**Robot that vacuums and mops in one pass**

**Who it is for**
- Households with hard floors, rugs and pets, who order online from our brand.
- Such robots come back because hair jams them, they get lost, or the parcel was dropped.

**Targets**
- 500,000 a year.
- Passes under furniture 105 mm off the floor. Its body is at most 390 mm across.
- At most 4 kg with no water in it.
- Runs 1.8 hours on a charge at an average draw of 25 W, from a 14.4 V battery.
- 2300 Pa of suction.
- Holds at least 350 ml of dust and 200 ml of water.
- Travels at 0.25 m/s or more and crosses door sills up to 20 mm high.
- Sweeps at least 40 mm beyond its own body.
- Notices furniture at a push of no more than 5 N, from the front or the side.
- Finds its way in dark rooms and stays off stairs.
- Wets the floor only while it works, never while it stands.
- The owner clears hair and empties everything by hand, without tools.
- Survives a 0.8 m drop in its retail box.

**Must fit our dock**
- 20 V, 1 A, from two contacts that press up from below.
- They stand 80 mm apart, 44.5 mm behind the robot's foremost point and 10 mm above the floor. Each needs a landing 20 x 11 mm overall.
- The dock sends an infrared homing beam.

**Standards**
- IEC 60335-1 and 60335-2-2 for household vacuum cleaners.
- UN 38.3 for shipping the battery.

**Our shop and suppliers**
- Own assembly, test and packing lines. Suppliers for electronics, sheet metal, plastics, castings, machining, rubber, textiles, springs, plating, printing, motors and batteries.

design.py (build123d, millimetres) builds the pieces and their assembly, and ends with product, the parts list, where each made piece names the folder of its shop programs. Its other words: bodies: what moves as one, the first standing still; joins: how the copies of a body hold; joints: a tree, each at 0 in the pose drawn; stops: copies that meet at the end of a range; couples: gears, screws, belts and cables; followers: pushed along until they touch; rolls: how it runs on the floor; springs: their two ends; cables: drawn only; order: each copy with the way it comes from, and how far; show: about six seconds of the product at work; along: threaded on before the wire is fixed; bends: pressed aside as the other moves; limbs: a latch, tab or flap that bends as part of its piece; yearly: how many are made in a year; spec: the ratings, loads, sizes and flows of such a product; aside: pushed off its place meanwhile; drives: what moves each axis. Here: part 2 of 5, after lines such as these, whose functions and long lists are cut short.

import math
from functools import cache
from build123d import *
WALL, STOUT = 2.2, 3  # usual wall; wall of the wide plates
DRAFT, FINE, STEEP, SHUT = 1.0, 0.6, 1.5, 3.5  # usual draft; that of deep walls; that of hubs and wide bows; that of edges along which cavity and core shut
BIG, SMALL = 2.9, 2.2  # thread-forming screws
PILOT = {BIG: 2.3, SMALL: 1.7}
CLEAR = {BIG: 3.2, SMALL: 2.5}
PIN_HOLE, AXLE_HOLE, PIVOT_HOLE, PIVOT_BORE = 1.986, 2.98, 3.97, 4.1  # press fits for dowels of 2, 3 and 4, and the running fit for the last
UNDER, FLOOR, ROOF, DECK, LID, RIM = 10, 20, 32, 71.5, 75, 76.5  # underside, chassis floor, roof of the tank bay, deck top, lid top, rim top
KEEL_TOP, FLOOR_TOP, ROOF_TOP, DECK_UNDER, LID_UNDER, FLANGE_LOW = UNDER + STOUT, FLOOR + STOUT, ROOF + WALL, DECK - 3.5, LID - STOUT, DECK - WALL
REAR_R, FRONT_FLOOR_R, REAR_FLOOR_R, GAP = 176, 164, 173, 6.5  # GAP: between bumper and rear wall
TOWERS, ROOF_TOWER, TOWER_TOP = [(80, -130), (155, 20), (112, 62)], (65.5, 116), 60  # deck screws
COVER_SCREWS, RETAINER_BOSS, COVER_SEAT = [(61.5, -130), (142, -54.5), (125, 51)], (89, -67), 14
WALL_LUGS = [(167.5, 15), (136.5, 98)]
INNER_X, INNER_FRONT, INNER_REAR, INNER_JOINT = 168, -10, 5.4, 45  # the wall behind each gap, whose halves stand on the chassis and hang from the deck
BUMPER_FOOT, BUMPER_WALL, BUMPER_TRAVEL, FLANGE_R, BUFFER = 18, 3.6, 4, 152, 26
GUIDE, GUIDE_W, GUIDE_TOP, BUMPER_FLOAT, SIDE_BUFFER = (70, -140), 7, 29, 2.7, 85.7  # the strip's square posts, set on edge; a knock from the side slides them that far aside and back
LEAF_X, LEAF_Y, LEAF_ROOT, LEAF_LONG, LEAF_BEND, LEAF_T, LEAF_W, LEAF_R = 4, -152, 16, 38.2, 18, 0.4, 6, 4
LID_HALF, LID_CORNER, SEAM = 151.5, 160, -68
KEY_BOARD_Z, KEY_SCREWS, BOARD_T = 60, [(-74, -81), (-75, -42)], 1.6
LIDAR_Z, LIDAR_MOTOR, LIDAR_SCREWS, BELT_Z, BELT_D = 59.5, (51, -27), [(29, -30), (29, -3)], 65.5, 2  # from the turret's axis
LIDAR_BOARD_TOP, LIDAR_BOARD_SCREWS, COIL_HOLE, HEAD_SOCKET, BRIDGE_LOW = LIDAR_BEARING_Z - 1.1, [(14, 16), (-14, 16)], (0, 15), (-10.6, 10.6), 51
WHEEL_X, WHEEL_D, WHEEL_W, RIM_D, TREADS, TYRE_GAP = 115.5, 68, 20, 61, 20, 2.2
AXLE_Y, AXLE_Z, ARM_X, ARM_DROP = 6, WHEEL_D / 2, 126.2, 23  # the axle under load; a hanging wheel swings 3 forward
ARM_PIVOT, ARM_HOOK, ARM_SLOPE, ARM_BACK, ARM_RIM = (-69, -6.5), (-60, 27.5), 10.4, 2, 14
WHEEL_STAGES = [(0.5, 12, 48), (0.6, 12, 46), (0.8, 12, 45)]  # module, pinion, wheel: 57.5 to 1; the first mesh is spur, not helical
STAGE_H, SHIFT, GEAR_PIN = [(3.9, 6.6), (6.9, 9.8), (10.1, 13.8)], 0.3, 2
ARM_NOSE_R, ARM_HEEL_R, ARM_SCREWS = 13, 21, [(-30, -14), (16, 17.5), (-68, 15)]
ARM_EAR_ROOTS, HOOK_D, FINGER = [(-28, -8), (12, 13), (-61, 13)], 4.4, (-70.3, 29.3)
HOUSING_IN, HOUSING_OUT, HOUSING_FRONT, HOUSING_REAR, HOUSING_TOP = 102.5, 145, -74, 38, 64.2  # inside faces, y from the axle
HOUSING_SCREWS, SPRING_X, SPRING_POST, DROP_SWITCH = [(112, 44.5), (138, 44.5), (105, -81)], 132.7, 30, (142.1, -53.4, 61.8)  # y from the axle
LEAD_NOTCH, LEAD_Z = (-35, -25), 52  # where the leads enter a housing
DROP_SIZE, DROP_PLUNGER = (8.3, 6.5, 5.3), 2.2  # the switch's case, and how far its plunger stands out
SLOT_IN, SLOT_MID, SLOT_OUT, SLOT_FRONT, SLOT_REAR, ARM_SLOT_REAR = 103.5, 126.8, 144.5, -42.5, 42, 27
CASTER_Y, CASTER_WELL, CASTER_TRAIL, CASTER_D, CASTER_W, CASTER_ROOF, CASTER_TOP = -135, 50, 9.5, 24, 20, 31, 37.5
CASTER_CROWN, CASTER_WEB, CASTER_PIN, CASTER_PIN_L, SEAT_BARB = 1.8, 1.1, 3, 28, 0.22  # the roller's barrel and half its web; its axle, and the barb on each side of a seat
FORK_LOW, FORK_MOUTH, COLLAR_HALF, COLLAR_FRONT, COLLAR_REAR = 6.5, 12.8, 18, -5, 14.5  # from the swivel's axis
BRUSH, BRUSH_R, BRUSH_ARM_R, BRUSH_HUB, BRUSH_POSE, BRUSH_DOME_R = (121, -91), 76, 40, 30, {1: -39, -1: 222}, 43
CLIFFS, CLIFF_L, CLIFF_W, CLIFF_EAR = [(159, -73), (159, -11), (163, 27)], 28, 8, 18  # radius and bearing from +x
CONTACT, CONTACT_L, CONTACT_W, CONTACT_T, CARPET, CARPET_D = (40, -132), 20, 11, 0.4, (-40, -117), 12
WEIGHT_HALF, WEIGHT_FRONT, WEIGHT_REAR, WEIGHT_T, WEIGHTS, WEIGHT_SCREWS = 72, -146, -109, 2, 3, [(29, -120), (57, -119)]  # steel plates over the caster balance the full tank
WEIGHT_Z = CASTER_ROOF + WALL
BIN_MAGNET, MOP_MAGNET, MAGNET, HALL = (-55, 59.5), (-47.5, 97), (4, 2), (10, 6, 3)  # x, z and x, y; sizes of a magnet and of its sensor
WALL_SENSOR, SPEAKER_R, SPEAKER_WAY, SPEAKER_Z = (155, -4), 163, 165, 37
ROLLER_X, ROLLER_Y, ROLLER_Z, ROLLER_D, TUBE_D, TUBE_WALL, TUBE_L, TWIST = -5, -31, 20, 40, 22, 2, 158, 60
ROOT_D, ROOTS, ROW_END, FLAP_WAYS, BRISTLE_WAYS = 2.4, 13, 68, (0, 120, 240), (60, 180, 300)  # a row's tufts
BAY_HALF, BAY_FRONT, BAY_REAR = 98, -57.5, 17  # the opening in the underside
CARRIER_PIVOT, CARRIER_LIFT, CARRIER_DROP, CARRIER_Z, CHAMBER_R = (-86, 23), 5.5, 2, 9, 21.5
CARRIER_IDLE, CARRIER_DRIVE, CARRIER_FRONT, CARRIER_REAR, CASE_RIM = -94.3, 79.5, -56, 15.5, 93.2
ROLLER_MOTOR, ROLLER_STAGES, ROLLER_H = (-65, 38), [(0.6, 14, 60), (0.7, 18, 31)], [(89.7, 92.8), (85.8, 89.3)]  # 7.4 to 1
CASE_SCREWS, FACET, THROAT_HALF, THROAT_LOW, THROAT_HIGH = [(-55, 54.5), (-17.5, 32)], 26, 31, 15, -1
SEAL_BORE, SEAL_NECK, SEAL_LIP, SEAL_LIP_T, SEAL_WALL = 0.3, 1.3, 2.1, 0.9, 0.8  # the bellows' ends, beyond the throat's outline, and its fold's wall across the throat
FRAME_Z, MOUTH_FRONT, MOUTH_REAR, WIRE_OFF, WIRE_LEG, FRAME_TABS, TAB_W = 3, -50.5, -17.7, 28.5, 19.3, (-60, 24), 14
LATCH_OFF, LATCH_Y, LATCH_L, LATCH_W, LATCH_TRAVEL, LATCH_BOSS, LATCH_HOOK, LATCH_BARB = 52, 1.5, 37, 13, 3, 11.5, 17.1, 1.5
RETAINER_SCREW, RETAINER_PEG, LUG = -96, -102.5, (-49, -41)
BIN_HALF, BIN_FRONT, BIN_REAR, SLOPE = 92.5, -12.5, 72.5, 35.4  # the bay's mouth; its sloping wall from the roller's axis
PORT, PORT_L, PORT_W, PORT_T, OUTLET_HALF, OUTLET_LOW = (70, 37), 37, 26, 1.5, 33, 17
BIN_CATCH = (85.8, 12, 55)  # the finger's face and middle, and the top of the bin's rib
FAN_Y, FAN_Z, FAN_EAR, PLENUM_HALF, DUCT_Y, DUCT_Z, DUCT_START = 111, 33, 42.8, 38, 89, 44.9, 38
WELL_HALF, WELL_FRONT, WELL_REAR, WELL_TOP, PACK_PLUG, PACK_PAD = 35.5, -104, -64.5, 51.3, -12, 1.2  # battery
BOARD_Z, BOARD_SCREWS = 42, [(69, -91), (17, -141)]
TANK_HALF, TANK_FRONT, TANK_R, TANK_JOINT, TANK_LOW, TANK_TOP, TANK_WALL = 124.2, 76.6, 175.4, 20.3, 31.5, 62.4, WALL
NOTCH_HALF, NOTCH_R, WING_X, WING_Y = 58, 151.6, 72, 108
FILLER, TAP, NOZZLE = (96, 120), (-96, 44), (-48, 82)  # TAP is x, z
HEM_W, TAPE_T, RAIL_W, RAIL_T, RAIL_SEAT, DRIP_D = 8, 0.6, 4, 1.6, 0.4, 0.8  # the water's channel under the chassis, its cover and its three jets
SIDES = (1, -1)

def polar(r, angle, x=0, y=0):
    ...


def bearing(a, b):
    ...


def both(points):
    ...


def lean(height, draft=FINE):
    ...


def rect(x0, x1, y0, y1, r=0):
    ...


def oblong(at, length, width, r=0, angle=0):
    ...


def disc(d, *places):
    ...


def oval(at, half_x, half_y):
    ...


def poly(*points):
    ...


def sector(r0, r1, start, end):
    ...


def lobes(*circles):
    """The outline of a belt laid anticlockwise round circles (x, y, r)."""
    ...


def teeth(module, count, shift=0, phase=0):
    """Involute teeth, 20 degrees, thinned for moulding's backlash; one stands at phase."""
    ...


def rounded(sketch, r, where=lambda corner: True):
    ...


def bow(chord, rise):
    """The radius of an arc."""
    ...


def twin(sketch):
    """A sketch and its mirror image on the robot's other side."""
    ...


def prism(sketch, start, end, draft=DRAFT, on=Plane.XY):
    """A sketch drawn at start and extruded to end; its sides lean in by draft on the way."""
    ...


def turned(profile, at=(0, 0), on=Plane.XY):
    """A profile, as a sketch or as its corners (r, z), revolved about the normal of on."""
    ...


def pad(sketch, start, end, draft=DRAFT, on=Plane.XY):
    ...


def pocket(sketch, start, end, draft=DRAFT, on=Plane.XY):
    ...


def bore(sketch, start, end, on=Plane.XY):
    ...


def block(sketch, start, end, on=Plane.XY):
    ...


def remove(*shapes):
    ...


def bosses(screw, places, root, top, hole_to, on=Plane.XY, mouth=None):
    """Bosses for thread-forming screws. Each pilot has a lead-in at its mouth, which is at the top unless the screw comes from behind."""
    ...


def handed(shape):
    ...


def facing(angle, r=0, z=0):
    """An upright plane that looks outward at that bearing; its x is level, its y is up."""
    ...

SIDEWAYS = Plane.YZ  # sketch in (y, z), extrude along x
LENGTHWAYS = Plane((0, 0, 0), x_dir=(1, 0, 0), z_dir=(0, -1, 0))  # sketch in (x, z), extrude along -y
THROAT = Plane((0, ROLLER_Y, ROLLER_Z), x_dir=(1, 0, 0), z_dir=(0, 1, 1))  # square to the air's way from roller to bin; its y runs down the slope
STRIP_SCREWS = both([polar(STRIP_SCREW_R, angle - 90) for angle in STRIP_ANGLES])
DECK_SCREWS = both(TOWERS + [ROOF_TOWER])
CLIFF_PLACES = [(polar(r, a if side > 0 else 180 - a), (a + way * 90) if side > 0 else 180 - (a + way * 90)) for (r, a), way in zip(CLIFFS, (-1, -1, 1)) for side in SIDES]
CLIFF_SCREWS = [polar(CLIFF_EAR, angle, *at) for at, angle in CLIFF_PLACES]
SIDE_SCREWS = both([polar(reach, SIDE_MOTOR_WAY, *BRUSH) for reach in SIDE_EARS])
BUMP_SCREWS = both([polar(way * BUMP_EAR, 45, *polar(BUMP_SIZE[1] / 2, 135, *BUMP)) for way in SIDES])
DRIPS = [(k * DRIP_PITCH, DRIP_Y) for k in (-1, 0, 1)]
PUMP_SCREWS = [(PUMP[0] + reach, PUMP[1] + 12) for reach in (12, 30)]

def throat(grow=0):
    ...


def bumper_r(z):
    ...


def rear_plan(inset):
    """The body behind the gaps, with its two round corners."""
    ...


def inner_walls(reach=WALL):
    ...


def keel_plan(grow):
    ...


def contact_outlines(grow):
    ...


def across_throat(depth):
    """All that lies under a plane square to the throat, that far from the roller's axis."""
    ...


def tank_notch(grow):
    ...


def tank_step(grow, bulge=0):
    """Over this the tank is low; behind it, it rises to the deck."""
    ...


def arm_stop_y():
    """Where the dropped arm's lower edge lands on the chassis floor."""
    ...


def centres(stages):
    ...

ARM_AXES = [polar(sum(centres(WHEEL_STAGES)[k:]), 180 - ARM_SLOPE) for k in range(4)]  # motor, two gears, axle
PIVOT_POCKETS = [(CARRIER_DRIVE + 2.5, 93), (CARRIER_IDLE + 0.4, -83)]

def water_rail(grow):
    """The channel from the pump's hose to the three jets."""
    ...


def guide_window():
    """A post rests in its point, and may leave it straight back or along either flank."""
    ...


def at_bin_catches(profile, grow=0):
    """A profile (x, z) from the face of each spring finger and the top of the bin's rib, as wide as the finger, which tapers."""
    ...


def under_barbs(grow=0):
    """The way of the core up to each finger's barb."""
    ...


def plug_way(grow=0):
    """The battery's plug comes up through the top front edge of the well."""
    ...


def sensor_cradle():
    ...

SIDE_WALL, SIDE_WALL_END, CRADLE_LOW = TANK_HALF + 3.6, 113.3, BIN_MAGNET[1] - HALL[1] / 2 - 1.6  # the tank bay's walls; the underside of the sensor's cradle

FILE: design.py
@cache
def make_chassis():
    bay_top = DECK_UNDER
    behind = rect(-SIDE_WALL - WALL, SIDE_WALL + WALL, TANK_FRONT - 2.8, 200) & disc(2 * (REAR_FLOOR_R - 0.4))
    with BuildPart() as chassis:
        block(disc(2 * FRONT_FLOOR_R) + rear_plan(REAR_R - REAR_FLOOR_R) + twin(rect(160, INNER_X, INNER_FRONT, 12)) - disc(8, *[polar(FRONT_FLOOR_R + 3, bearing((0, 0), at)) for at in STRIP_SCREWS]), FLOOR, FLOOR_TOP)
        # tank bay: roof, bulkhead, and the fan's bulge that the tank wraps round
        pad(behind, FLOOR_TOP, ROOF_TOP, FINE)
        pocket(rect(-SIDE_WALL, SIDE_WALL, TANK_FRONT - 0.5, 200), FLOOR, ROOF, FINE)
        bore(rect(-SIDE_WALL + 0.15, SIDE_WALL - 0.15, 80, 200) - tank_step(-0.6), ROOF - 1, ROOF_TOP + 1)
        pocket(twin(rect(SIDE_WALL - 0.5, SIDE_WALL + WALL + 0.5, SIDE_WALL_END, 130)), FLOOR_TOP, ROOF_TOP + 1, -SHUT)
        bulkhead = (tank_step(-0.6) - tank_step(-3.3)) & rect(-SIDE_WALL - 2, SIDE_WALL + 2, 70, 200)
        pad(bulkhead, ROOF_TOP, bay_top, FINE)
        pad(tank_notch(-0.6), ROOF, UNDER, FINE)
        pocket(tank_notch(-3.4) & rect(-100, 100, TANK_FRONT - 1.5, 200), ROOF_TOP + 0.01, KEEL_TOP, FINE)
        plenum = twin(rect(PLENUM_HALF, PLENUM_HALF + WALL, TANK_FRONT - 2, 143)) + (sector(NOTCH_R - 5.2, NOTCH_R - 3, 74.5, 105.5))
        pad(plenum, KEEL_TOP, FAN_Z - 2, FINE)
        bosses(BIG, both([(FAN_EAR, FAN_Y)]), KEEL_TOP, FAN_Z - 2, KEEL_TOP + 1)
        pad(disc(BARB + 0.1, NOZZLE), KEEL_TOP, UNDER + 10)
        bore(disc(1.4, NOZZLE), 0, 30)
        pad(twin(rect(84, 86, TANK_FRONT - 1.5, TANK_FRONT + 0.12)), ROOF, FLOOR, FINE)  # the tank stops on these, and its nose bears on the roof's pads, so that the coupling carries nothing
        pad(twin(rect(108, 116, TANK_FRONT - 1, TANK_FRONT + 12)), ROOF, TANK_LOW + 0.1, 60)
        bore(oblong(MOP_MAGNET, HALL[1] + 0.2, HALL[0] + 0.2), KEEL_TOP, KEEL_TOP - 0.8)  # seat of the mop's sensor
        pocket(rect(TAP[0] - 4.1, TAP[0] + 4.1, WING_Y - 5, WING_Y + 1), bay_top + 0.1, TAP[1] - 4, FINE)
        bosses(SMALL, PUMP_SCREWS, ROOF_TOP, ROOF_TOP + 6, ROOF_TOP - 0.5)
        # bin bay
        outer = rect(-BIN_HALF - 2.2, BIN_HALF + 2.2, BIN_FRONT - 2.2, BIN_REAR + 2.2, 3)
        add(prism(outer, FLOOR_TOP, bay_top, FINE) - across_throat(SLOPE))
        pad(keel_plan(0), FLOOR, UNDER, FINE)
        bore(water_rail(2.6), UNDER, UNDER + RAIL_SEAT)
        bore(water_rail(0), UNDER, UNDER + 1.7)
        bridges = rect(WELL_HALF - 0.8, WELL_HALF + WALL - 0.1, WELL_FRONT + 2, BIN_FRONT + 1)  # over the roller, from the battery well to the bay: the turret's four posts stand on them
        pad(twin(bridges), BRIDGE_LOW, LIDAR_Z, FINE)
        pad(twin(rect(WELL_HALF - 1.2, WELL_HALF + WALL + 0.3, WELL_REAR - 4, BAY_FRONT + 2.5)), FLOOR_TOP, BRIDGE_LOW, FINE)
        pocket(rect(-50, 50, BAY_FRONT, BAY_FRONT + 7), FLOOR_TOP, BRIDGE_LOW, SHUT)
        x, z = BIN_MAGNET  # cradle of the bin's sensor
        pad(sensor_cradle(), CRADLE_LOW, z + HALL[1] / 2, FINE)
        pocket(oblong((x, BIN_FRONT - 1.9 - HALL[2] / 2), HALL[0] + 0.4, HALL[2] + 0.4), z + HALL[1] / 2, z - HALL[1] / 2, FINE)
        wheel_holes = Pos(0, AXLE_Y) * twin(rect(SLOT_IN - 0.8, ARM_X + 0.1, -65, HOUSING_REAR) + rect(ARM_X - 1, HOUSING_OUT, arm_stop_y(), HOUSING_REAR))
        carrier_hole = rect(-BAY_HALF, BAY_HALF, BAY_FRONT, BAY_REAR + 1) + rect(38.5, BAY_HALF, -80.4, 0) + rect(CARRIER_DRIVE - 0.5, CARRIER_DRIVE + 2.5, -92, 0) + rect(CARRIER_IDLE - 2.8, CARRIER_IDLE + 0.4, -92, 0)
        remove(prism(carrier_hole, FLOOR - 1, FLOOR_TOP, 0) & across_throat(SLOPE))
        room = prism(rect(-BIN_HALF, BIN_HALF, BIN_FRONT, BIN_REAR, 1.5), bay_top, KEEL_TOP, FINE)
        remove(room - across_throat(SLOPE + WALL), room & prism(rect(-100, 100, BAY_REAR + 3.3, 100), FLOOR_TOP + 2, UNDER, FINE))
        bore(throat(SEAL_NECK), SLOPE - 1, SLOPE + 3, THROAT)
        pocket(rect(-OUTLET_HALF - 0.5, OUTLET_HALF + 0.5, BIN_REAR - 2, TANK_FRONT), bay_top + 0.1, OUTLET_LOW, FINE)
        bore(twin(oblong(PORT, PORT_L, PORT_W, 2.5)), UNDER, UNDER + PORT_T)
        bore(twin(oblong(PORT, PORT_L - 0.02, PORT_W - 2.4, 2.5)), UNDER, KEEL_TOP)
        foot = FLOOR - BIN_CATCH[2]  # spring fingers that hold the bin down on its gasket
        remove(*under_barbs().solids())
        add((at_bin_catches([(0.75, foot), (2.8, foot), (2, 4.6), (0.6, 4.6), (-1.1, 1.9), (-1.1, 1.2), (0.35, -0.45)]) - across_throat(SLOPE)).solids())
        # battery well and caster well
        pad(rect(-WELL_HALF - WALL, WELL_HALF + WALL, WELL_FRONT - WALL, WELL_REAR + WALL, 4), FLOOR_TOP, WELL_TOP + WALL, FINE)
        pocket(rect(-WELL_HALF, WELL_HALF, WELL_FRONT, WELL_REAR, 2), FLOOR, WELL_TOP, FINE)
        remove(plug_way())
        bosses(BIG, [(x, SEAM + y) for x, y in both(LIDAR_SCREWS)], WELL_TOP + WALL, LIDAR_Z, WELL_TOP)
        well = CASTER_WELL / 2
        add(turned([(0, UNDER + 4.8), (well + 1.9, UNDER + 4.8), (well + 2.1, FLOOR), (well + 1.9, CASTER_ROOF + WALL), (4.4, CASTER_ROOF + WALL), (4.3, CASTER_TOP), (0, CASTER_TOP)], (0, CASTER_Y)))
        remove(turned([(0, 0), (well + 0.2, 0), (well - 0.2, CASTER_ROOF), (2.5, CASTER_ROOF), (PIVOT_HOLE / 2, CASTER_ROOF + 0.6), (PIVOT_HOLE / 2, CASTER_TOP + 0.1), (0, CASTER_TOP + 0.1)], (0, CASTER_Y)))
        bosses(BIG, both(BOARD_SCREWS[1:]), CASTER_ROOF + WALL, BOARD_Z, CASTER_ROOF + 1.2)
        bosses(BIG, both(BOARD_SCREWS[:1]), FLOOR_TOP, BOARD_Z, FLOOR_TOP + 0.5)
        bosses(SMALL, both(WEIGHT_SCREWS), FLOOR_TOP, WEIGHT_Z, FLOOR_TOP + 1)
        pad(rect(-1.1, 1.1, -161, -155.5), WEIGHT_Z, BOARD_Z + 10, FINE)  # shades the two dock receivers from each other's side
        leaf_top = CASTER_ROOF + WALL + LEAF_W
        grips = [oblong((side * (LEAF_X + along), LEAF_Y + way * (2.2 + LEAF_T / 2)), 2.4, 4.5, 0.6).face() for along, way in ((1.4, 1), (5.5, -1), (13.5, 1)) for side in SIDES]
        pad(Sketch(grips), CASTER_ROOF + WALL, leaf_top + 1.3, FINE)  # ribs that grip the bumper's leaves, the outer ones with a nib
        for side in SIDES:
            block(Pos(LEAF_Y, leaf_top + 0.1) * poly((1, 0), (-0.3, 0), (-0.3, 0.3), (0.4, 1.15), (1, 1.15)), side * (LEAF_X + 12.8), side * (LEAF_X + 14.2), SIDEWAYS)
        block(twin(sector(FRONT_FLOOR_R - 1, bumper_r(FLOOR_TOP) - BUMPER_WALL - BUMPER_TRAVEL * math.cos(math.radians(BUFFER)) - 0.02, BUFFER - 90, BUFFER - 85)), FLOOR, FLOOR_TOP)  # buffers that take a knock
        block(twin(sector(FRONT_FLOOR_R - 1, bumper_r(FLOOR_TOP) - BUMPER_WALL - BUMPER_FLOAT, SIDE_BUFFER - 90, SIDE_BUFFER - 87)), FLOOR, FLOOR_TOP)
        # bearings of the roller carrier, closed from below by the retainers
        py, pz = CARRIER_PIVOT
        for x0, x1 in PIVOT_POCKETS:
            pad(rect(x0 + 0.05, x1 + WALL, py - 5.4, py + 5.4), FLOOR_TOP, pz + 5.2)
            pocket(rect(x0 - 0.3, x1, py - 3.2, py + 3.2), FLOOR, pz + 3.1, FINE)
        bosses(BIG, both([(RETAINER_BOSS[0], RETAINER_SCREW)]), FLOOR_TOP, FLOOR + 9, FLOOR + 9.1, mouth=FLOOR)
        # towers for the deck
        for places, foot in ((both(TOWERS), FLOOR), (both([ROOF_TOWER]), ROOF)):
            pad(disc(11, *places), foot + WALL, TOWER_TOP, FINE)
            pocket(disc(7.2, *places), foot, TOWER_TOP - WALL, FINE)
        # low wall behind the bumper, stiffening ribs
        pad(twin(Sketch([sector(FRONT_FLOOR_R - 2.6, FRONT_FLOOR_R - 0.3, *span).face() for span in ((-61, -55), (-42, -31))])), FLOOR_TOP, FLOOR + 16)
        pad(inner_walls(), FLOOR_TOP, INNER_JOINT, FINE)
        pad(twin(rect(WELL_HALF + 1, 63, -107.5, -105.5) + rect(62, 64, -124, -84)), FLOOR_TOP, FLOOR + 10)
        pad(twin(rect(BIN_HALF + 1, 107.5, 60.9, 63.1) + rect(116.5, 145, 60.9, 63.1) + rect(127.6, 129.8, 62, 75)), FLOOR_TOP, FLOOR + 27, FINE)  # bulkheads behind the wheels
        pad(twin(rect(WELL_HALF + 1, 78, -84.2, -82) + rect(75.8, 78, -121, -83)), FLOOR_TOP, FLOOR + 15.5, FINE)  # keep the roller's dust from the board
        skirt = rect(-WELL_HALF - WALL, WELL_HALF + WALL, WELL_FRONT - WALL, WELL_REAR + WALL, 4) - rect(-WELL_HALF, WELL_HALF, WELL_FRONT, WELL_REAR, 2)
        under = rect(WELL_HALF + 1, 82, -103, -101) + rect(57, 59, -122, -84) + rect(WELL_HALF + 1, 78, -85, -83) + rect(80, 82, -124, -94) + rect(81, 110, -115, -113)
        under += rect(99.5, 101.7, -68, -51) + rect(99.5, 101.7, -38, 70) + rect(BIN_HALF + 1, 134, 68, 70) + rect(BIN_HALF + 1, 139, 49.6, 51.6) + rect(147.5, 149.5, -18, 42) + rect(100, 138, -68, -66)
        pad(skirt + twin(under), FLOOR, COVER_SEAT, FINE)
        # seats of contacts and sensors
        pad(contact_outlines(0.15), FLOOR, UNDER + CONTACT_T)
        pocket(contact_outlines(-1.7), FLOOR_TOP, UNDER + 2.6)
        ends = lambda width: twin(Pos(*CONTACT) * twin(rect(CONTACT_FLAT / 2, CONTACT_L / 2 + 0.05, -width / 2, width / 2)))  # the plate's turned ends lie sunk in the surround
        bore(ends(CONTACT_W + 0.1), UNDER, UNDER + CONTACT_SKIRT + 0.1)
        bore(ends(CONTACT_TAB_W + 0.05), UNDER, UNDER + 3)
        pad(disc(CARPET_D + 3.6, CARPET), FLOOR, UNDER + 3)
        bore(disc(CARPET_D + 0.15, CARPET), FLOOR - 7, FLOOR - 4.1)
        pocket(disc(CARPET_D + 0.3, CARPET), FLOOR_TOP, FLOOR - 4.1, FINE)
        bosses(SMALL, both([WALL_SENSOR]), FLOOR_TOP, BOARD_Z, BOARD_Z - 8)
        pad(twin(oblong((WALL_SENSOR[0] - 1, WALL_SENSOR[1] + 8), 2, 2)), FLOOR_TOP, BOARD_Z + BOARD_T, FINE)
        seat = facing(SPEAKER_WAY, SPEAKER_R).location * Rot(-90, 0, 0)
        pad(seat * (twin(rect(11.5, 16.2, -2.1, 3.3)) - rect(-14.05, 14.05, -0.05, 1.15)), FLOOR_TOP, SPEAKER_Z + 4, FINE)
        # bosses that hang under the floor
        bosses(BIG, both(COVER_SCREWS), FLOOR, COVER_SEAT, FLOOR_TOP + 0.1)
        bosses(BIG, both([(x, AXLE_Y + y) for x, y in HOUSING_SCREWS]), FLOOR, COVER_SEAT, COVER_SEAT - 0.1, mouth=FLOOR_TOP)
        bosses(SMALL, CLIFF_SCREWS + SIDE_SCREWS + BUMP_SCREWS, FLOOR, FLOOR - 2.9, FLOOR - 3, mouth=FLOOR_TOP)
        cliff_holes = Sketch([oblong(polar(3, math.degrees(math.atan2(at[1], at[0])), *at) if at[1] < 0 else at, CLIFF_L + 0.4, CLIFF_W + 0.4 + 6 * (at[1] < 0), 1.5, angle).face() for at, angle in CLIFF_PLACES])
        bore(wheel_holes + cliff_holes + twin(guide_window()) + disc(12.4, *both([BRUSH])) + disc(3.1, *both([(RETAINER_BOSS[0], RETAINER_PEG)])) + disc(CLEAR[BIG], *both(WALL_LUGS + [RETAINER_BOSS])), FLOOR, FLOOR_TOP)
        bore(disc(CLEAR[BIG], *DECK_SCREWS), TOWER_TOP - 3, TOWER_TOP)
    return chassis.part

@cache
def make_water_rail():
    """Closes the channel. At a stroke of the pump each jet takes 150 Pa and the whole channel 45, so the three differ by a tenth."""
    with BuildPart() as cover:
        block(water_rail(2.5), 0, RAIL_T)
        remove(*[turned([(0, 0), (DRIP_D / 2, 0), (DRIP_D / 2, 0.8), (1.2, RAIL_T), (0, RAIL_T)], at) for at in DRIPS])
    return cover.part


@cache
def make_nose_weight():
    notches = Sketch([rect(x - 3.4, x + 3.4, WEIGHT_FRONT - 5, y + 3.4, 2).face() for x, y in both(BOARD_SCREWS[1:])])
    with BuildPart() as plate:
        block(rect(-WEIGHT_HALF, WEIGHT_HALF, WEIGHT_FRONT, WEIGHT_REAR, 3) - notches, 0, WEIGHT_T)
        bore(disc(9.4, (0, CASTER_Y)) + disc(CLEAR[SMALL], *both(WEIGHT_SCREWS)), 0, WEIGHT_T)
    return plate.part


@cache
def make_port_blank():
    with BuildPart() as blank:
        block(oblong((0, 0), PORT_L - 0.2, PORT_W - 0.2, 2.4), 0, PORT_T)
        clip = Pos(PORT_L / 2, STOUT + 0.02) * poly((-1.3, -2), (-0.1, -2), (-0.1, 0), (0.45, 0), (0.45, 0.1), (-0.1, 0.55), (-1.3, 0.55))  # the plate bows to let them pass
        block(twin(clip), -4, 4, LENGTHWAYS)
    return blank.part


def strip_profile(*runs, t):
    """A bent strip's edge from straight lengths and (angle, middle radius) bends, starting along +x."""
    at, way, left, right = (0, 0), 0, [], []
    for run in runs:
        if isinstance(run, tuple):
            turn, r = run
            hand = math.copysign(90, turn)
            centre = polar(r, way + hand, *at)
            for edges, off in ((left, t / 2), (right, -t / 2)):
                edges.append(Edge.make_three_point_arc(*[polar(r - off * hand / 90, way - hand + turn * f, *centre) for f in (0, 0.5, 1)]))
            at, way = polar(r, way - hand + turn, *centre), way + turn
        else:
            end = polar(run, way, *at)
            for edges, off in ((left, t / 2), (right, -t / 2)):
                edges.append(Edge.make_line(polar(off, way + 90, *at), polar(off, way + 90, *end)))
            at = end
    return Sketch([Face(Wire([*left, *right, Edge.make_line(left[0] @ 0, right[0] @ 0), Edge.make_line(left[-1] @ 1, right[-1] @ 1)]))])


@cache
def make_bumper_leaf():
    with BuildPart() as leaf:
        block(strip_profile(LEAF_ROOT, (-LEAF_BEND, LEAF_R), LEAF_LONG, t=LEAF_T), -LEAF_W / 2, LEAF_W / 2)
    return leaf.part


CONTACT_SKIRT, CONTACT_TAB, CONTACT_TAB_W, CONTACT_BEND, CONTACT_BARB, CONTACT_BARB_Z = 1.4, 6, 4, 0.5, 0.4, 2.7
CONTACT_FLAT = CONTACT_L - 2 * (CONTACT_T + CONTACT_BEND)
CONTACT_BAY_R, CONTACT_BAY, CONTACT_CORNER, CONTACT_SKIRT_W = 11, 3.2, 1, 9.8  # the hollow in its rear edge: radius, depth


@cache
def make_charging_plate():
    """Both ends are turned up over its whole width, and go on as barbed tabs that hook over the surround's floor."""
    r, flat, tip = CONTACT_BEND + CONTACT_T / 2, CONTACT_FLAT, CONTACT_T + CONTACT_BEND + CONTACT_TAB
    channel = Pos(-flat / 2 - r, tip) * Rot(0, 0, -90) * strip_profile(CONTACT_TAB, (90, r), flat, (90, r), CONTACT_TAB, t=CONTACT_T)
    tab, skirt = CONTACT_TAB_W / 2, CONTACT_SKIRT_W / 2
    edge = [(CONTACT_W / 2 + 0.1, -1), (CONTACT_W / 2 + 0.1, CONTACT_T), (skirt, CONTACT_T + CONTACT_BEND), (skirt, CONTACT_SKIRT), (tab, CONTACT_SKIRT), (tab, CONTACT_BARB_Z), (tab + CONTACT_BARB, CONTACT_BARB_Z), (tab, tip)]
    with BuildPart() as plate:
        block(channel, -CONTACT_W, CONTACT_W, LENGTHWAYS)
        add(prism(poly(*edge, *[(-y, z) for y, z in edge[::-1]]), -CONTACT_L, CONTACT_L, 0, SIDEWAYS), mode=Mode.INTERSECT)
        add(prism(oblong((0, 0), CONTACT_L + 0.1, CONTACT_W, CONTACT_CORNER) - disc(2 * CONTACT_BAY_R, (0, CONTACT_W / 2 - CONTACT_BAY + CONTACT_BAY_R)), -1, tip + 1, 0), mode=Mode.INTERSECT)
    return plate.part


def arm_outline(grow=0):
    return lobes((*ARM_AXES[0], ARM_NOSE_R + grow), (*ARM_AXES[-1], ARM_HEEL_R + grow))


def arm_ears(d):
    return Sketch([lobes((*at, d / 2), (*to, d / 2 + 0.5)).face() for at, to in zip(ARM_SCREWS, ARM_EAR_ROOTS)])


PIVOT_ENDS = (HOUSING_IN + 0.3 - ARM_X, HOUSING_OUT - 0.3 - ARM_X)
WHEEL_MOTOR_SCREWS = [polar(7.5, angle - ARM_SLOPE, *ARM_AXES[0]) for angle in (90, 270)]


@cache
def make_left_arm():
    with BuildPart() as arm:
        lug = lobes((*ARM_PIVOT, 3.9), (*polar(6, 230, *ARM_AXES[0]), 5))
        block(arm_outline(-1) + arm_ears(4.8) + lug + lobes((*ARM_HOOK, 3), (ARM_HOOK[0] + 2, 18, 5)), 0, ARM_BACK, SIDEWAYS)
        pad(arm_outline(), 0, ARM_RIM, 0.8, SIDEWAYS)
        pad(Sketch([lobes((*at, 0.9), (*to, 0.9)).face() for at, to in zip(ARM_SCREWS, ARM_EAR_ROOTS)]), ARM_BACK, ARM_RIM - 0.2, FINE, SIDEWAYS)
        pad(lobes((*ARM_PIVOT, 2), (-60, 3, 2.2)), ARM_BACK, ARM_RIM - 0.2, FINE, SIDEWAYS)  # web of the pivot
        pad(lobes((*ARM_HOOK, 1), (ARM_HOOK[0] - 1, 18, 1)), ARM_BACK, 5.5, FINE, SIDEWAYS)  # gusset of the spring's post
        bosses(SMALL, ARM_SCREWS, ARM_BACK, ARM_RIM, ARM_RIM - 7, SIDEWAYS)
        pocket(arm_outline(-1.7), ARM_RIM, ARM_BACK, 0.8, SIDEWAYS)
        for end in PIVOT_ENDS:
            pad(disc(8.2, ARM_PIVOT), 0, end, DRAFT, SIDEWAYS)
        pad(disc(HOOK_D, ARM_HOOK), ARM_BACK, 9.8, FINE, SIDEWAYS)
        pad(oblong(polar(17.4, -30), 4.8, 1.8, 0, -30), ARM_BACK, STAGE_H[2][0] - 0.25, FINE, SIDEWAYS)  # keeps the output gear, and with it the bearing, in place
        pad(disc(23.4), 0, -7, DRAFT, SIDEWAYS)
        pad(disc(55) - disc(36), 0, -1.6, DRAFT, SIDEWAYS)  # guard ring, whose lip stands 0.6 inside the wheel's rim and keeps hair out
        pad(disc(56) - disc(53), 0, -5, DRAFT, SIDEWAYS)
        for at, (start, _) in zip(ARM_AXES[1:3], STAGE_H):
            pad(disc(4.6, at), ARM_BACK, start - 0.1, DRAFT, SIDEWAYS)
        remove(turned([(0, -8), (10, -8), (9.52, -6.6), (9.47, -4.9), (9.47, -2), (8, -2), (8.2, 3), (0, 3)], on=SIDEWAYS))  # seat of a 6800 bearing, which the wheel shuts in
        bore(disc(PIN_HOLE, *ARM_AXES[1:3]), 0.9, 8, SIDEWAYS)
        bore(disc(PIVOT_BORE, ARM_PIVOT), -30, 30, SIDEWAYS)
        bore(disc(6.6, ARM_AXES[0]) + disc(2.2, *WHEEL_MOTOR_SCREWS), -1, 3, SIDEWAYS)
    return arm.part


@cache
def make_right_arm():
    return handed(make_left_arm())


@cache
def make_left_arm_cover():
    with BuildPart() as cover:
        block(arm_outline(-0.15) + arm_ears(4.8) + lobes((*FINGER, 2), (-66, 17, 3.2)), ARM_RIM, ARM_RIM + 1.8, SIDEWAYS)
        block(disc(3.8, FINGER), ARM_RIM + 1.8, ARM_RIM + 3, SIDEWAYS)  # presses the drop switch 1.4 in, over the last 2.5 degrees
        pad(disc(4.6, ARM_AXES[1]), ARM_RIM, STAGE_H[1][1] + 0.15, DRAFT, SIDEWAYS)
        block(disc(11.4), ARM_RIM + 1.8, ARM_RIM + 3.6, SIDEWAYS)
        block(disc(5, *ARM_AXES[1:3]), ARM_RIM + 1.8, ARM_RIM + 2.6, SIDEWAYS)
        bore(disc(8.15), ARM_RIM, ARM_RIM + 2.4, SIDEWAYS)
        bore(disc(GEAR_PIN + 0.05, *ARM_AXES[1:3]), 5, ARM_RIM + 1.3, SIDEWAYS)
        bore(disc(CLEAR[SMALL] - 0.1, *ARM_SCREWS), 5, 20, SIDEWAYS)
    return cover.part


@cache
def make_right_arm_cover():
    return handed(make_left_arm_cover())


@cache
def make_wheel_pinion():
    module, count, _ = WHEEL_STAGES[0]
    with BuildPart() as pinion:
        block(teeth(module, count, SHIFT), STAGE_H[0][0] - 1, STAGE_H[0][1] + 0.1)
        block(disc(4.6), STAGE_H[0][1] + 0.1, STAGE_H[0][1] + 2.5)
        bore(disc(1.95), 0, 12)
    return pinion.part


def cluster_gear(stage):
    """A wheel and the next stage's pinion in one; the pinion has a tooth, the wheel a gap, in the line of the train."""
    (module, _, wheel), (next_module, pinion, _) = WHEEL_STAGES[stage:stage + 2]
    with BuildPart() as gear:
        block(teeth(module, wheel, -SHIFT, 180 + 180 / wheel), *STAGE_H[stage])
        block(teeth(next_module, pinion, SHIFT), STAGE_H[stage][1], STAGE_H[stage + 1][1] + 0.05)
        bore(disc(GEAR_PIN + 0.08), 0, 15)
    return gear.part


@cache
def make_first_gear():
    return cluster_gear(0)


@cache
def make_second_gear():
    return cluster_gear(1)


def two_flats(grow=0):
    return disc(9.8 + grow) & rect(-6, 6, -3.5 - grow / 2, 3.5 + grow / 2)


WHEEL_SEAT = WHEEL_X - WHEEL_W / 2 + 4.2 - ARM_X  # where the output gear's end meets the wheel


@cache
def make_output_gear():
    module, _, count = WHEEL_STAGES[2]
    start, end = STAGE_H[2]
    with BuildPart() as gear:
        block(teeth(module, count, -SHIFT, 180 + 180 / count), start, end)
        pocket(disc(29) - disc(12.6), start, start + 1.4, 5)
        pad(disc(12.6), start + 1.4, -2, STEEP)
        block(disc(10.02), -2, -4.9)  # seat of a 6800 bearing
        pad(disc(10.02), -4.9, -7, STEEP)
        pad(two_flats(), -7, WHEEL_SEAT, DRAFT)
        block(disc(8), end, ARM_RIM + 2.1)
        pocket(disc(5.2), ARM_RIM + 2.1, -5, FINE)
        bore(disc(PILOT[BIG]), WHEEL_SEAT, 0)
    return gear.part


@cache
def make_wheel():
    r, inner, outer = RIM_D / 2, WHEEL_X - WHEEL_W / 2 + 0.5 - ARM_X, WHEEL_X + WHEEL_W / 2 - 0.5 - ARM_X
    with BuildPart() as wheel:
        add(turned([(0, WHEEL_SEAT - 2.2), (4, WHEEL_SEAT - 2.2), (5, inner), (r + 1.3, inner), (r + 1.3, inner + 1.2), (r + 0.1, inner + 1.2), (r - 0.1, outer), (r - 1.9, outer), (r - 2.2, inner + 2.2),
                    (7.2, inner + 2.2), (7, -8), (6.3, -8), (6.3, -7), (0, -7)]))
        for angle in range(0, 360, 45):
            pad(Rot(0, 0, angle) * rect(6.5, r - 1.5, -0.7, 0.7), inner + 2.2, inner + 7.5)
        pocket(two_flats(0.14), -7, WHEEL_SEAT, DRAFT)
        bore(disc(CLEAR[BIG]), -30, 0)
    return wheel.part


@cache
def make_tyre():
    """About its middle plane; three staggered rows of blocks."""
    r, half = WHEEL_D / 2, WHEEL_W / 2
    grooves = lambda shift: Sketch([(Rot(0, 0, (k + shift) * 360 / TREADS) * rect(r - 1, r + 1, -0.8, 0.8)).face() for k in range(TREADS)])
    with BuildPart() as tyre:
        add(turned([(RIM_D / 2 + 0.1, -half + 1.7), (RIM_D / 2 + 1.3, -half + 1.7), (RIM_D / 2 + 1.3, -half + 0.5), (RIM_D / 2 + 1.5, -half), (r - 1.2, -half), (r, -half + 1.5), (r, -4), (r - 1, -3.8), (r - 1, -3), (r, -2.8),
                    (r, 2.8), (r - 1, 3), (r - 1, 3.8), (r, 4), (r, half - 1.5), (r - 1.2, half), (RIM_D / 2 + 0.1, half), (RIM_D / 2 - 0.1, half - 0.5)]))
        bore(grooves(0.25), -half, -3.4)
        bore(grooves(0.25), 3.4, half)
        bore(grooves(0.75), -3.4, 3.4)
    return tyre.part


LANE_FRONT, ARM_BACK_SLOPE = -12, math.radians(ARM_SLOPE) - math.asin((ARM_HEEL_R - ARM_NOSE_R) / sum(centres(WHEEL_STAGES)))
ARM_TOP = AXLE_Z + ARM_HEEL_R / math.cos(ARM_BACK_SLOPE) - LANE_FRONT * math.tan(ARM_BACK_SLOPE) - lean(8)
SPRING_Z, SPRING_START, SPRING_END, SPRING_D, SPRING_WIRE = AXLE_Z + ARM_HOOK[1], ARM_HOOK[0] + HOOK_D / 2 - 0.05, SPRING_POST - 2, 7, 0.9


@cache
def make_left_wheel_housing():
    """About the axle's y."""
    inside = rect(HOUSING_IN, HOUSING_OUT, HOUSING_FRONT, HOUSING_REAR, 1)
    pivot = (ARM_PIVOT[0], AXLE_Z + ARM_PIVOT[1])
    with BuildPart() as housing:
        pad(rect(HOUSING_IN - 2.6, HOUSING_OUT + 2.6, HOUSING_FRONT - 2.6, HOUSING_REAR + 2.6, 3), FLOOR_TOP, HOUSING_TOP, FINE)
        block(Sketch([lobes((x, y, 3.6), (x, y - math.copysign(5, y), 4.2)).face() for x, y in HOUSING_SCREWS]), FLOOR_TOP, FLOOR_TOP + WALL)
        lane = rect(SPRING_X + 3.8, 150, LANE_FRONT, 45) + rect(ARM_X + 0.6, 150, SPRING_POST - 6, 45)
        hood = rect(100, ARM_X - 1.2, -80, -36)
        room = rect(HOUSING_IN - 0.4, HOUSING_OUT + 0.4, HOUSING_FRONT - 0.4, HOUSING_REAR + 0.4, 1)
        pocket(room, FLOOR_TOP, ARM_TOP, FINE)  # the arm stops against the roof over its lane
        pocket(inside - lane, ARM_TOP, HOUSING_TOP - WALL, FINE)
        pocket(inside - hood, HOUSING_TOP, ARM_TOP + WALL, FINE)
        pad(disc(4, (SPRING_X, SPRING_POST)), ARM_TOP + WALL, HOUSING_TOP + 2)
        (x, y, z), (wide, deep, high) = DROP_SWITCH, DROP_SIZE
        pad(rect(x - wide / 2 - 1.55, HOUSING_OUT + 1, y - 1.5, y + deep + 1.5), z - high / 2 - 1.5, HOUSING_TOP, FINE)  # cradle of the drop switch, which the deck closes
        pad(rect(HOUSING_OUT + 1, HOUSING_OUT + 3.2, y - 1.5, y + deep + 1.5), FLOOR_TOP, HOUSING_TOP, FINE)
        pocket(rect(x - wide / 2 - 0.12, x + wide / 2 + 0.12, y - 0.12, y + deep + 0.12) + rect(x - 2.8, x + 2.8, y, y + deep + 2), HOUSING_TOP + 0.1, z - high / 2, FINE)
        pocket(rect(x - 2.2, x + 2.2, y - 2, y + 0.3), HOUSING_TOP + 0.1, z - high, FINE)
        bore(disc(PIVOT_HOLE, pivot), 90, 160, SIDEWAYS)
        bore(disc(CLEAR[BIG], *HOUSING_SCREWS), FLOOR_TOP, FLOOR_TOP + WALL)
        pocket(rect(HOUSING_IN - 4, HOUSING_IN + 1, *LEAD_NOTCH), HOUSING_TOP + 0.1, LEAD_Z - 4)  # way of the motor's lead
    return housing.part


@cache
def make_right_wheel_housing():
    return handed(make_left_wheel_housing())


@cache
def make_arm_spring():
    with BuildPart() as spring:
        block(disc(SPRING_D) - disc(SPRING_D - 2 * SPRING_WIRE), 0, SPRING_END - SPRING_START)
    return spring.part


# ---- Caster and side brushes, each about its upright axis ----
def fork_mouth(grow=0):
    """Its front edge follows the roller's barrel."""
    r, front = bow(2 * FORK_MOUTH, 2.4), CASTER_TRAIL - CASTER_D / 2 - 1.2
    return rect(-FORK_MOUTH - grow, FORK_MOUTH + grow, -30, 30) & disc(2 * (r + grow), (0, front + r))


@cache
def make_caster_fork():
    """A hollow dome with a collar round its wide mouth. It swivels on the stem, under its collar. The axle clicks into two open seats, so that the roller comes out for cleaning."""
    r, rim, roof, (y, z) = CASTER_WELL / 2 - 1.6, 20, CASTER_D + 1.2, (CASTER_TRAIL, CASTER_D / 2)
    dome = lambda wall: turned(oval((0, rim + 2), r + 0.2 - wall, rim + 1 - FORK_LOW - wall) & rect(0, 30, 0, rim))
    front, flank = bow(2 * COLLAR_HALF, 4.4), 40
    collar = disc(2 * front, (0, COLLAR_FRONT + front)) & disc(2 * flank, (COLLAR_HALF - flank, 6)) & disc(2 * flank, (flank - COLLAR_HALF, 6)) & rect(-30, 30, -30, COLLAR_REAR)
    collar = rounded(rounded(collar, 5, lambda corner: corner.Y < 3 and abs(corner.X) > 5), 2, lambda corner: corner.Y > COLLAR_REAR - 0.1)
    gate = CASTER_PIN / 2 - SEAT_BARB
    seat = disc(CASTER_PIN, (y, z)) + poly((y - gate, z), (y - gate, z - 1.3), (y - 2, FORK_LOW - 0.1), (y + 2, FORK_LOW - 0.1), (y + gate, z - 1.3), (y + gate, z))
    hollow, top, foot, bush = dome(2), STEM_Z - 0.05, STEM_Z - STEM_GROOVE[1] + 0.05, SWIVEL_BORE / 2
    with BuildPart() as fork:
        add([dome(0), prism(collar, rim - 2, FORK_LOW)])
        remove(hollow)
        add(prism(fork_mouth(2.4) & disc(2 * r), FORK_LOW + 1, roof + 2, FINE) & (dome(1) + prism(disc(2 * r - 0.6), rim - 0.5, roof + 2, FINE)))
        pocket(fork_mouth(), FORK_LOW, rim - 2, FINE)
        pocket(fork_mouth(-lean(rim - 2 - FORK_LOW)) & disc(2 * r - 4), rim - 2, roof, FINE)
        pad(disc(8.4), roof + 2, top)
        pad(disc(8.4), roof, foot)
        remove(turned([(0, foot), (bush + 0.2, foot), (bush, foot + 0.2), (bush, top - 0.4), (bush + 0.3, top), (0, top)]))  # both mouths lead the grip ring in
        bore(seat, -CASTER_PIN_L / 2 - 0.3, CASTER_PIN_L / 2 + 0.3, SIDEWAYS)
    return fork.part


@cache
def make_caster_roller():
    """A barrel, cored from both ends; its hub reaches out to the fork's cheeks."""
    r, half, hub, barrel = CASTER_D / 2, CASTER_W / 2, FORK_MOUTH - 0.4, bow(CASTER_W, CASTER_CROWN)
    side = [(1.55, 1.4), (1.68, hub), (2.6, hub), (2.7, half), (3.4, half), (3.6, CASTER_WEB), (r - 3.4, CASTER_WEB), (r - 3.2, half), (r + 1, half)]
    with BuildPart() as roller:
        add(turned(poly(*side, *[(a, -b) for a, b in side[::-1]]) & disc(2 * barrel, (r - barrel, 0))))
    return roller.part


STEM_D, STEM_SHANK, STEM_JOURNAL, STEM_COLLAR, STEM_GROOVE, SWIVEL_BORE = 4, 7.7, 8, (7, 1.2), (3.2, 6.3, 7), 4.16  # from the collar's running face; the groove's diameter and edges; the fork's bore
STEM_Z = CASTER_ROOF - STEM_COLLAR[1]
STEM_PROFILE = [(0, -STEM_SHANK), (STEM_D / 2 - 0.3, -STEM_SHANK), (STEM_D / 2, 0.5 - STEM_SHANK), (STEM_D / 2, -STEM_COLLAR[1]), (STEM_COLLAR[0] / 2, -STEM_COLLAR[1]), (STEM_COLLAR[0] / 2, 0),
                (STEM_D / 2, 0), (STEM_D / 2, STEM_JOURNAL - 0.5), (STEM_D / 2 - 0.3, STEM_JOURNAL), (0, STEM_JOURNAL)]


@cache
def make_caster_stem():
    """Pressed into the chassis up to its collar. A grip ring holds the fork on its journal, and shrinks into its groove when the caster is pulled out for cleaning."""
    with BuildPart() as stem:
        add(turned(STEM_PROFILE))
        bore(disc(STEM_D + 1) - disc(STEM_GROOVE[0]), *STEM_GROOVE[1:])
    return stem.part


TUFT_ROOT, TUFT_Z, BRUSH_SOCKET, BRUSH_GROOVE = BRUSH_ARM_R - 7, 3.8, 10, 13.5


def tuft_root():
    return prism(rect(-1.3, 1.3, TUFT_Z - 1.1, TUFT_Z + 1.1), TUFT_ROOT, BRUSH_ARM_R + 1, 0, SIDEWAYS)


def hub_lugs():
    """They key the hub into the rubber."""
    return prism(Sketch([oblong(polar(6, angle), 4.4, 3, 0, angle).face() for angle in (60, 180, 300)]), 5, 6.2, 0)


@cache
def make_brush_hub():
    """Two stiff flats drive it; two fingers between them click into the shaft's groove."""
    flat, top = 2.55, 16
    barb = poly((flat + 0.3, BRUSH_GROOVE), (flat, BRUSH_GROOVE), (flat - 0.4, BRUSH_GROOVE + 0.35), (flat - 0.4, BRUSH_GROOVE + 1.2), (flat + 0.3, top - 0.1))
    with BuildPart() as hub:
        add(turned([(0, 3), (4.95, 3.2), (5, 5), (5, 7), (4.85, top), (0, top)]))
        add(hub_lugs())
        pocket(oblong((0, 0), 2 * flat + 0.2, 2 * flat + 0.2), top, 5, FINE)
        pocket(rect(-6, 6, -flat - 0.1, flat + 0.1), top, BRUSH_SOCKET - 2, FINE)
        pad(twin(rect(flat, flat + 1.25, -1.5, 1.5)), BRUSH_SOCKET - 2, top, FINE)
        block(twin(barb), -1.3, 1.3, LENGTHWAYS)
        pocket(twin(rect(1.3, flat + 0.1, -1.5, 1.5)), 2, BRUSH_GROOVE, FINE)  # windows under the barbs
    return hub.part


@cache
def make_side_brush():
    side = poly((8, 4.6), (22, 4), (BRUSH_ARM_R - 8, TUFT_Z - 2), (BRUSH_ARM_R, TUFT_Z - 2), (BRUSH_ARM_R, TUFT_Z + 2), (BRUSH_ARM_R - 8, TUFT_Z + 2.2), (22, 7), (8, 7.4))
    with BuildPart() as brush:
        add(turned([(5, 5), (4.95, 3.2), (10, 4.4), (13.6, 6.4), (BRUSH_HUB / 2, 8.6), (BRUSH_HUB / 2, 10), (12.8, 10), (9, 7.4), (5, 7)]))
        arm = prism(side, -2.3, 2.3, 0, LENGTHWAYS) - tuft_root()
        add([Rot(0, 0, angle) * arm for angle in (0, 120, 240)])
        remove(hub_lugs())
    return brush.part


@cache
def make_bristle_tuft():
    start, strands = BRUSH_ARM_R, 7
    tips = [(BRUSH_R - abs(k - 3) * 0.25, (k - 3) * 2) for k in range(strands)]
    fringe = [p for k, (x, y) in enumerate(tips) for p in ((x, y - 0.65), (x, y + 0.65), (start + 13 + 5 * (k % 2), (y + 1) * (0.42 + 0.1 * (k % 2))))][:-1]
    side = poly((start, TUFT_Z - 1.1), (start + 8, 0.9), (start + 18, 0.1), (BRUSH_R, 0.1), (BRUSH_R, 1.1), (start + 18, 1.6), (start + 8, 2.7), (start, TUFT_Z + 1.1))
    with BuildPart() as tuft:
        block(poly((start, -1.3), (start + 12, -2.6), *fringe, (start + 12, 2.6), (start, 1.3)), 0, 6)
        add(prism(side, -10, 10, 0, LENGTHWAYS), mode=Mode.INTERSECT)
        add(tuft_root() & prism(rect(0, start, -5, 5), 0, 9, 0))
    return tuft.part


def between(a, b, from_a, from_b):
    """The upper of the two points that lie from_a from a and from_b from b."""
    d = math.dist(a, b)
    return polar(from_a, bearing(a, b) + math.degrees(math.acos((from_a**2 + d * d - from_b**2) / (2 * from_a * d))), *a)


ROLLER = (ROLLER_Y, ROLLER_Z)
ROLLER_IDLER = between(ROLLER_MOTOR, ROLLER, *centres(ROLLER_STAGES))
ROLLER_MOTOR_SCREWS = [polar(8, angle, *ROLLER_MOTOR) for angle in (72, 252)]
LATCHES = [(ROLLER_X + side * LATCH_OFF, side) for side in SIDES]
CASE_BACK, CAP_FRONT, ROLLER_MOTOR_X = CARRIER_DRIVE + 2, CARRIER_IDLE + 6.2, CARRIER_DRIVE - 0.3


def case_outline(grow=0):
    """Round motor, idler and socket."""
    return lobes((*ROLLER_MOTOR, 13.4 + grow), (*ROLLER, 14.4 + grow)) + disc(2 * (21 + grow), ROLLER_IDLER)


def hood_section(grow):
    r = CHAMBER_R + grow
    foot = r + lean(ROLLER_Z - CARRIER_Z, DRAFT)
    return (disc(2 * r, ROLLER) & rect(-100, 100, ROLLER_Z, 100)) + poly((ROLLER_Y - foot, CARRIER_Z), (ROLLER_Y + foot, CARRIER_Z), (ROLLER_Y + r, ROLLER_Z), (ROLLER_Y - r, ROLLER_Z))


def funnel(grow):
    return prism(rect(-THROAT_HALF - 3 - grow, THROAT_HALF + 3 + grow, ROLLER_Y + 4, 1.5 + grow), CARRIER_Z, 60, FINE) & across_throat(FACET - WALL + grow) & prism(rect(-60, 60, -60, 60), 0, ROLLER_Z + CHAMBER_R + grow - 0.5, 0)


@cache
def make_roller_carrier():
    py, pz = CARRIER_PIVOT
    idle_out = CARRIER_IDLE - WALL
    limits = lambda x0, x1: prism(rect(x0, x1, -100, 100), CARRIER_Z, 60, FINE)
    with BuildPart() as carrier:
        block(rect(idle_out, CARRIER_DRIVE + 0.5, CARRIER_FRONT, CARRIER_REAR, 1.5), CARRIER_Z, CARRIER_Z + WALL)
        add([prism(hood_section(WALL), -100, 100, 0, SIDEWAYS) & limits(idle_out, CARRIER_DRIVE + 1), funnel(WALL)])
        # gear case, which is the chamber's end wall as well
        ears = Sketch([lobes((*at, 2.4), (*polar(5, bearing(at, ROLLER_IDLER), *at), 2.9)).face() for at in CASE_SCREWS])
        back = case_outline() + ears + Sketch([rect(y - 2.4, y + 2.4, z - 12, z).face() for y, z in CASE_SCREWS]) + lobes((*CARRIER_PIVOT, 3), (*polar(4, 215, *ROLLER_MOTOR), 7))
        add(prism(back, CARRIER_DRIVE - 1, CASE_BACK, 0, SIDEWAYS) & prism(rect(CARRIER_DRIVE - 0.3, 100, -120, 100), 5, 70, FINE))
        block(Sketch([oblong((ROLLER_MOTOR[0] + way * 8, 40), 2, 60).face() for way in SIDES]) & case_outline(-0.1), ROLLER_MOTOR_X, CASE_BACK, SIDEWAYS)  # square seat of the motor
        pad(case_outline(), CASE_BACK, CASE_RIM, FINE, SIDEWAYS)
        pad(Sketch([lobes((*at, 0.9), (*polar(6, bearing(at, ROLLER_IDLER), *at), 0.9)).face() for at in CASE_SCREWS]), CASE_BACK, CASE_RIM - 0.2, FINE, SIDEWAYS)
        bosses(SMALL, CASE_SCREWS, CASE_BACK, CASE_RIM, CASE_RIM - 7, SIDEWAYS)
        pocket(case_outline(-1.7), CASE_RIM, CASE_BACK, FINE, SIDEWAYS)
        pad(disc(22.4, ROLLER), CASE_BACK, ROLLER_H[1][0] - 0.4, DRAFT, SIDEWAYS)
        pad(disc(5.4, ROLLER_IDLER), CASE_BACK, ROLLER_H[1][0] - 0.2, DRAFT, SIDEWAYS)
        pad(disc(6, CARRIER_PIVOT), CASE_BACK, PIVOT_POCKETS[0][1] - 0.5, FINE, SIDEWAYS)
        # arm and trunnion at the idle end
        arm = lobes((*CARRIER_PIVOT, 3), (ROLLER_Y - 19, pz - 1, 6))
        add(prism(arm, -100, 0, 0, SIDEWAYS) & prism(rect(idle_out, CARRIER_IDLE + 0.2, -120, 0), 14, 40, FINE))
        block(rect(idle_out + 0.05, CARRIER_IDLE + 0.15, CARRIER_FRONT, CARRIER_FRONT + 2.5), CARRIER_Z + 1, ROLLER_Z)
        block(disc(6, CARRIER_PIVOT), CARRIER_IDLE - 0.5, PIVOT_POCKETS[1][1] - 0.5, SIDEWAYS)
        remove(prism(hood_section(0), -100, 100, 0, SIDEWAYS) & limits(CARRIER_IDLE, CARRIER_DRIVE - 1.2), funnel(0))
        remove(prism(disc(2 * CHAMBER_R - 0.2, ROLLER), 70, 85, 0, SIDEWAYS) & prism(rect(70, CARRIER_DRIVE - 0.3, -100, 0), -10, CARRIER_Z + 0.1, FINE))
        bore(throat(SEAL_NECK), FACET - 6, FACET + 1, THROAT)
        # slot for the roller's bearing cap
        guides = rect(CARRIER_IDLE - 0.5, CAP_FRONT - 0.7, ROLLER_Y - 8.2, ROLLER_Y + 8.2) - rect(CARRIER_IDLE - 1, 0, ROLLER_Y - 6, ROLLER_Y + 6)
        add(prism(guides, ROLLER_Z + CHAMBER_R + 1, ROLLER_Z - 6, FINE) & prism(hood_section(1), -100, 100, 0, SIDEWAYS))
        pad(rect(CARRIER_IDLE - 0.5, CAP_FRONT - 0.7, ROLLER_Y - 0.9, ROLLER_Y + 0.9), ROLLER_Z + CHAMBER_R + 0.5, ROLLER_Z + 6.05, FINE)
        block(rect(-BAY_HALF - 3, idle_out + 1, *LUG), KEEL_TOP, FLOOR - 4.4)  # the lug that ends the float
        bore(disc(18.94, ROLLER), ROLLER_H[1][0] - 5.4, 90, SIDEWAYS)  # seat of a 6800 bearing, which the socket's gear shuts in
        bore(disc(15, ROLLER) + disc(10.1, ROLLER_MOTOR) + disc(2.8, *ROLLER_MOTOR_SCREWS), CARRIER_DRIVE - 3, 86, SIDEWAYS)
        bore(disc(PIN_HOLE, ROLLER_IDLER), CARRIER_DRIVE + 1, 90, SIDEWAYS)
        latch_slots = Sketch([rect(x + side * (LATCH_BOSS - LATCH_TRAVEL - 3.7), x + side * (LATCH_HOOK + 0.1), LATCH_Y - 3.7, LATCH_Y + 3.7).face() for x, side in LATCHES])
        bore(latch_slots + Sketch([oblong((x, CARRIER_FRONT), TAB_W + 0.6, 0.8).face() for x in FRAME_TABS]), CARRIER_Z, CARRIER_Z + WALL)
    return carrier.part


@cache
def make_roller_case_cover():
    with BuildPart() as cover:
        block(case_outline(-0.15) + Sketch([lobes((*at, 2.4), (*polar(5, bearing(at, ROLLER_IDLER), *at), 2.9)).face() for at in CASE_SCREWS]), CASE_RIM, CASE_RIM + 2, SIDEWAYS)
        block(disc(5, ROLLER_IDLER), CASE_RIM + 2, CASE_RIM + 2.8, SIDEWAYS)
        pad(disc(3.4, polar(8, bearing(ROLLER_IDLER, ROLLER), *ROLLER)), CASE_RIM, ROLLER_H[1][1] + 0.25, DRAFT, SIDEWAYS)  # keeps the socket and its bearing in place
        bore(disc(GEAR_PIN + 0.05, ROLLER_IDLER), CASE_RIM, CASE_RIM + 1.6, SIDEWAYS)
        bore(disc(CLEAR[SMALL] - 0.1, *CASE_SCREWS), 90, 99, SIDEWAYS)
    return cover.part


@cache
def make_roller_pinion():
    module, count, _ = ROLLER_STAGES[0]
    with BuildPart() as pinion:
        block(teeth(module, count, SHIFT), ROLLER_H[0][0] - 0.2, ROLLER_H[0][1])
        block(disc(5.6), ROLLER_H[0][0] - 3, ROLLER_H[0][0] - 0.2)
        bore(disc(2.25), 80, 99)
    return pinion.part


IDLER_GATE, GATE_DIMPLE = (9, 0), 0.5  # the gate lies sunk, clear of the case's cover

@cache
def make_roller_idler():
    (module, _, wheel), (next_module, pinion, _) = ROLLER_STAGES
    with BuildPart() as gear:
        block(teeth(module, wheel, -SHIFT, bearing(ROLLER_IDLER, ROLLER_MOTOR) + 180 / wheel), *ROLLER_H[0])
        block(teeth(next_module, pinion, 0, bearing(ROLLER_IDLER, ROLLER)), ROLLER_H[1][0] - 0.1, ROLLER_H[0][0])
        bore(disc(9.2) - disc(5), ROLLER_H[0][1], ROLLER_H[0][0])
        bore(disc(5, IDLER_GATE), ROLLER_H[0][1], ROLLER_H[0][1] - GATE_DIMPLE)
        bore(disc(GEAR_PIN + 0.08), 80, 99)
    return gear.part


@cache
def make_roller_socket():
    module, _, count = ROLLER_STAGES[1]
    start, end = ROLLER_H[1]
    with BuildPart() as gear:
        block(teeth(module, count, 0, bearing(ROLLER, ROLLER_IDLER) + 180 / count), start, end)
        block(disc(12), start, start - 0.4)
        block(disc(10.02), start - 0.4, start - 3.3)  # seat of a 6800 bearing
        pad(disc(10.02), start - 3.3, start - 6, FINE)
        pocket(oblong((0, 0), 6.2, 6.2, 0.7, 45), start - 6, start + 1, FINE)
    return gear.part


TUBE_ENDS = (ROLLER_X - TUBE_L / 2, ROLLER_X + TUBE_L / 2)


def core_room(shrink=0):
    """The hollow of the roller's core, open at the idle end."""
    r, half = TUBE_D / 2 - TUBE_WALL - shrink, TUBE_L / 2
    return turned([(0, -half), (r, -half), (r - lean(TUBE_L, 0.52), half), (0, half)])


def row_holes(count):
    """Where the parallel holes of a row along +x lie, as (y, z)."""
    places = [ROW_END * (2 * k / (count - 1) - 1) for k in range(count)]
    return [(polar(TUBE_D / 2, TWIST * (abs(z) / (TUBE_L / 2) - 0.5))[1], z) for z in places]


@cache
def core_moulding():
    """The roller's tube, flange and driving square in one."""
    half, r = TUBE_L / 2, TUBE_D / 2
    with BuildPart() as core:
        add(turned([(0, -half), (r, -half), (r, half), (13.5, half + 0.2), (13.5, half + 2), (4.5, half + 2.6), (4.4, half + 5.2), (0, half + 5.4)]))
        pad(oblong((0, 0), 6.2, 6.2, 0.8, 45), half + 5.2, half + 9.8, 8)
        remove(core_room())
        pocket(disc(4.6), half, half + 3.2)
    return core.part


@cache
def make_roller_core():
    """Drilled for the tufts."""
    with BuildPart() as core:
        add(core_moulding())
        remove(*[Rot(0, 0, way) * prism(disc(ROOT_D, *row_holes(ROOTS)), 2, TUBE_D, 0, SIDEWAYS) for way in BRISTLE_WAYS])
    return core.part


@cache
def make_roller_idle_end():
    """Its flange lies outward of z = 0, its spigot in the core."""
    gap, r = TUBE_ENDS[0] - CAP_FRONT, TUBE_D / 2 - TUBE_WALL
    with BuildPart() as end:
        add(turned([(0, 2.2), (13.3, 2.2), (13.5, 0), (r - 0.02, 0), (r - 0.1, -7), (r - 1.8, -7), (r - 2, 0), (0, 0)]))
        pad(disc(6.6), 0, -6)
        pad(disc(6.6), 2.2, gap - 0.2, 5)
        block(disc(4.2), gap - 0.2, gap + 0.3)
        pad(disc(26.6) - disc(23), 2.2, gap - 0.2, 5)  # hair guard
        bore(disc(AXLE_HOLE), -4.6, 9)
    return end.part


@cache
def make_bearing_cap():
    with BuildPart() as cap:
        pad(oblong((0, 0), 12, 12, 1.5), 0, 6, FINE)
        bore(disc(6.95), 0, 3.3)  # seat of a 683 bearing
        bore(disc(5.4), 0, 4.4)
        bore(disc(4), 6 - GATE_DIMPLE, 6)
    return cap.part


def chevron(section):
    """A section swept along the roller in two opposed helices, notched where the wires pass."""
    arm = Solid.extrude_linear_with_rotation((Rot(0, 0, -TWIST / 2) * section).face(), (0, 0, 0), (0, 0, TUBE_L / 2 - 0.3), TWIST)
    with BuildPart() as row:
        add([arm, arm.mirror(Plane.XY)])
        for side in SIDES:
            bore(disc(50) - disc(32), side * WIRE_OFF - 1.5, side * WIRE_OFF + 1.5)
    return row.part
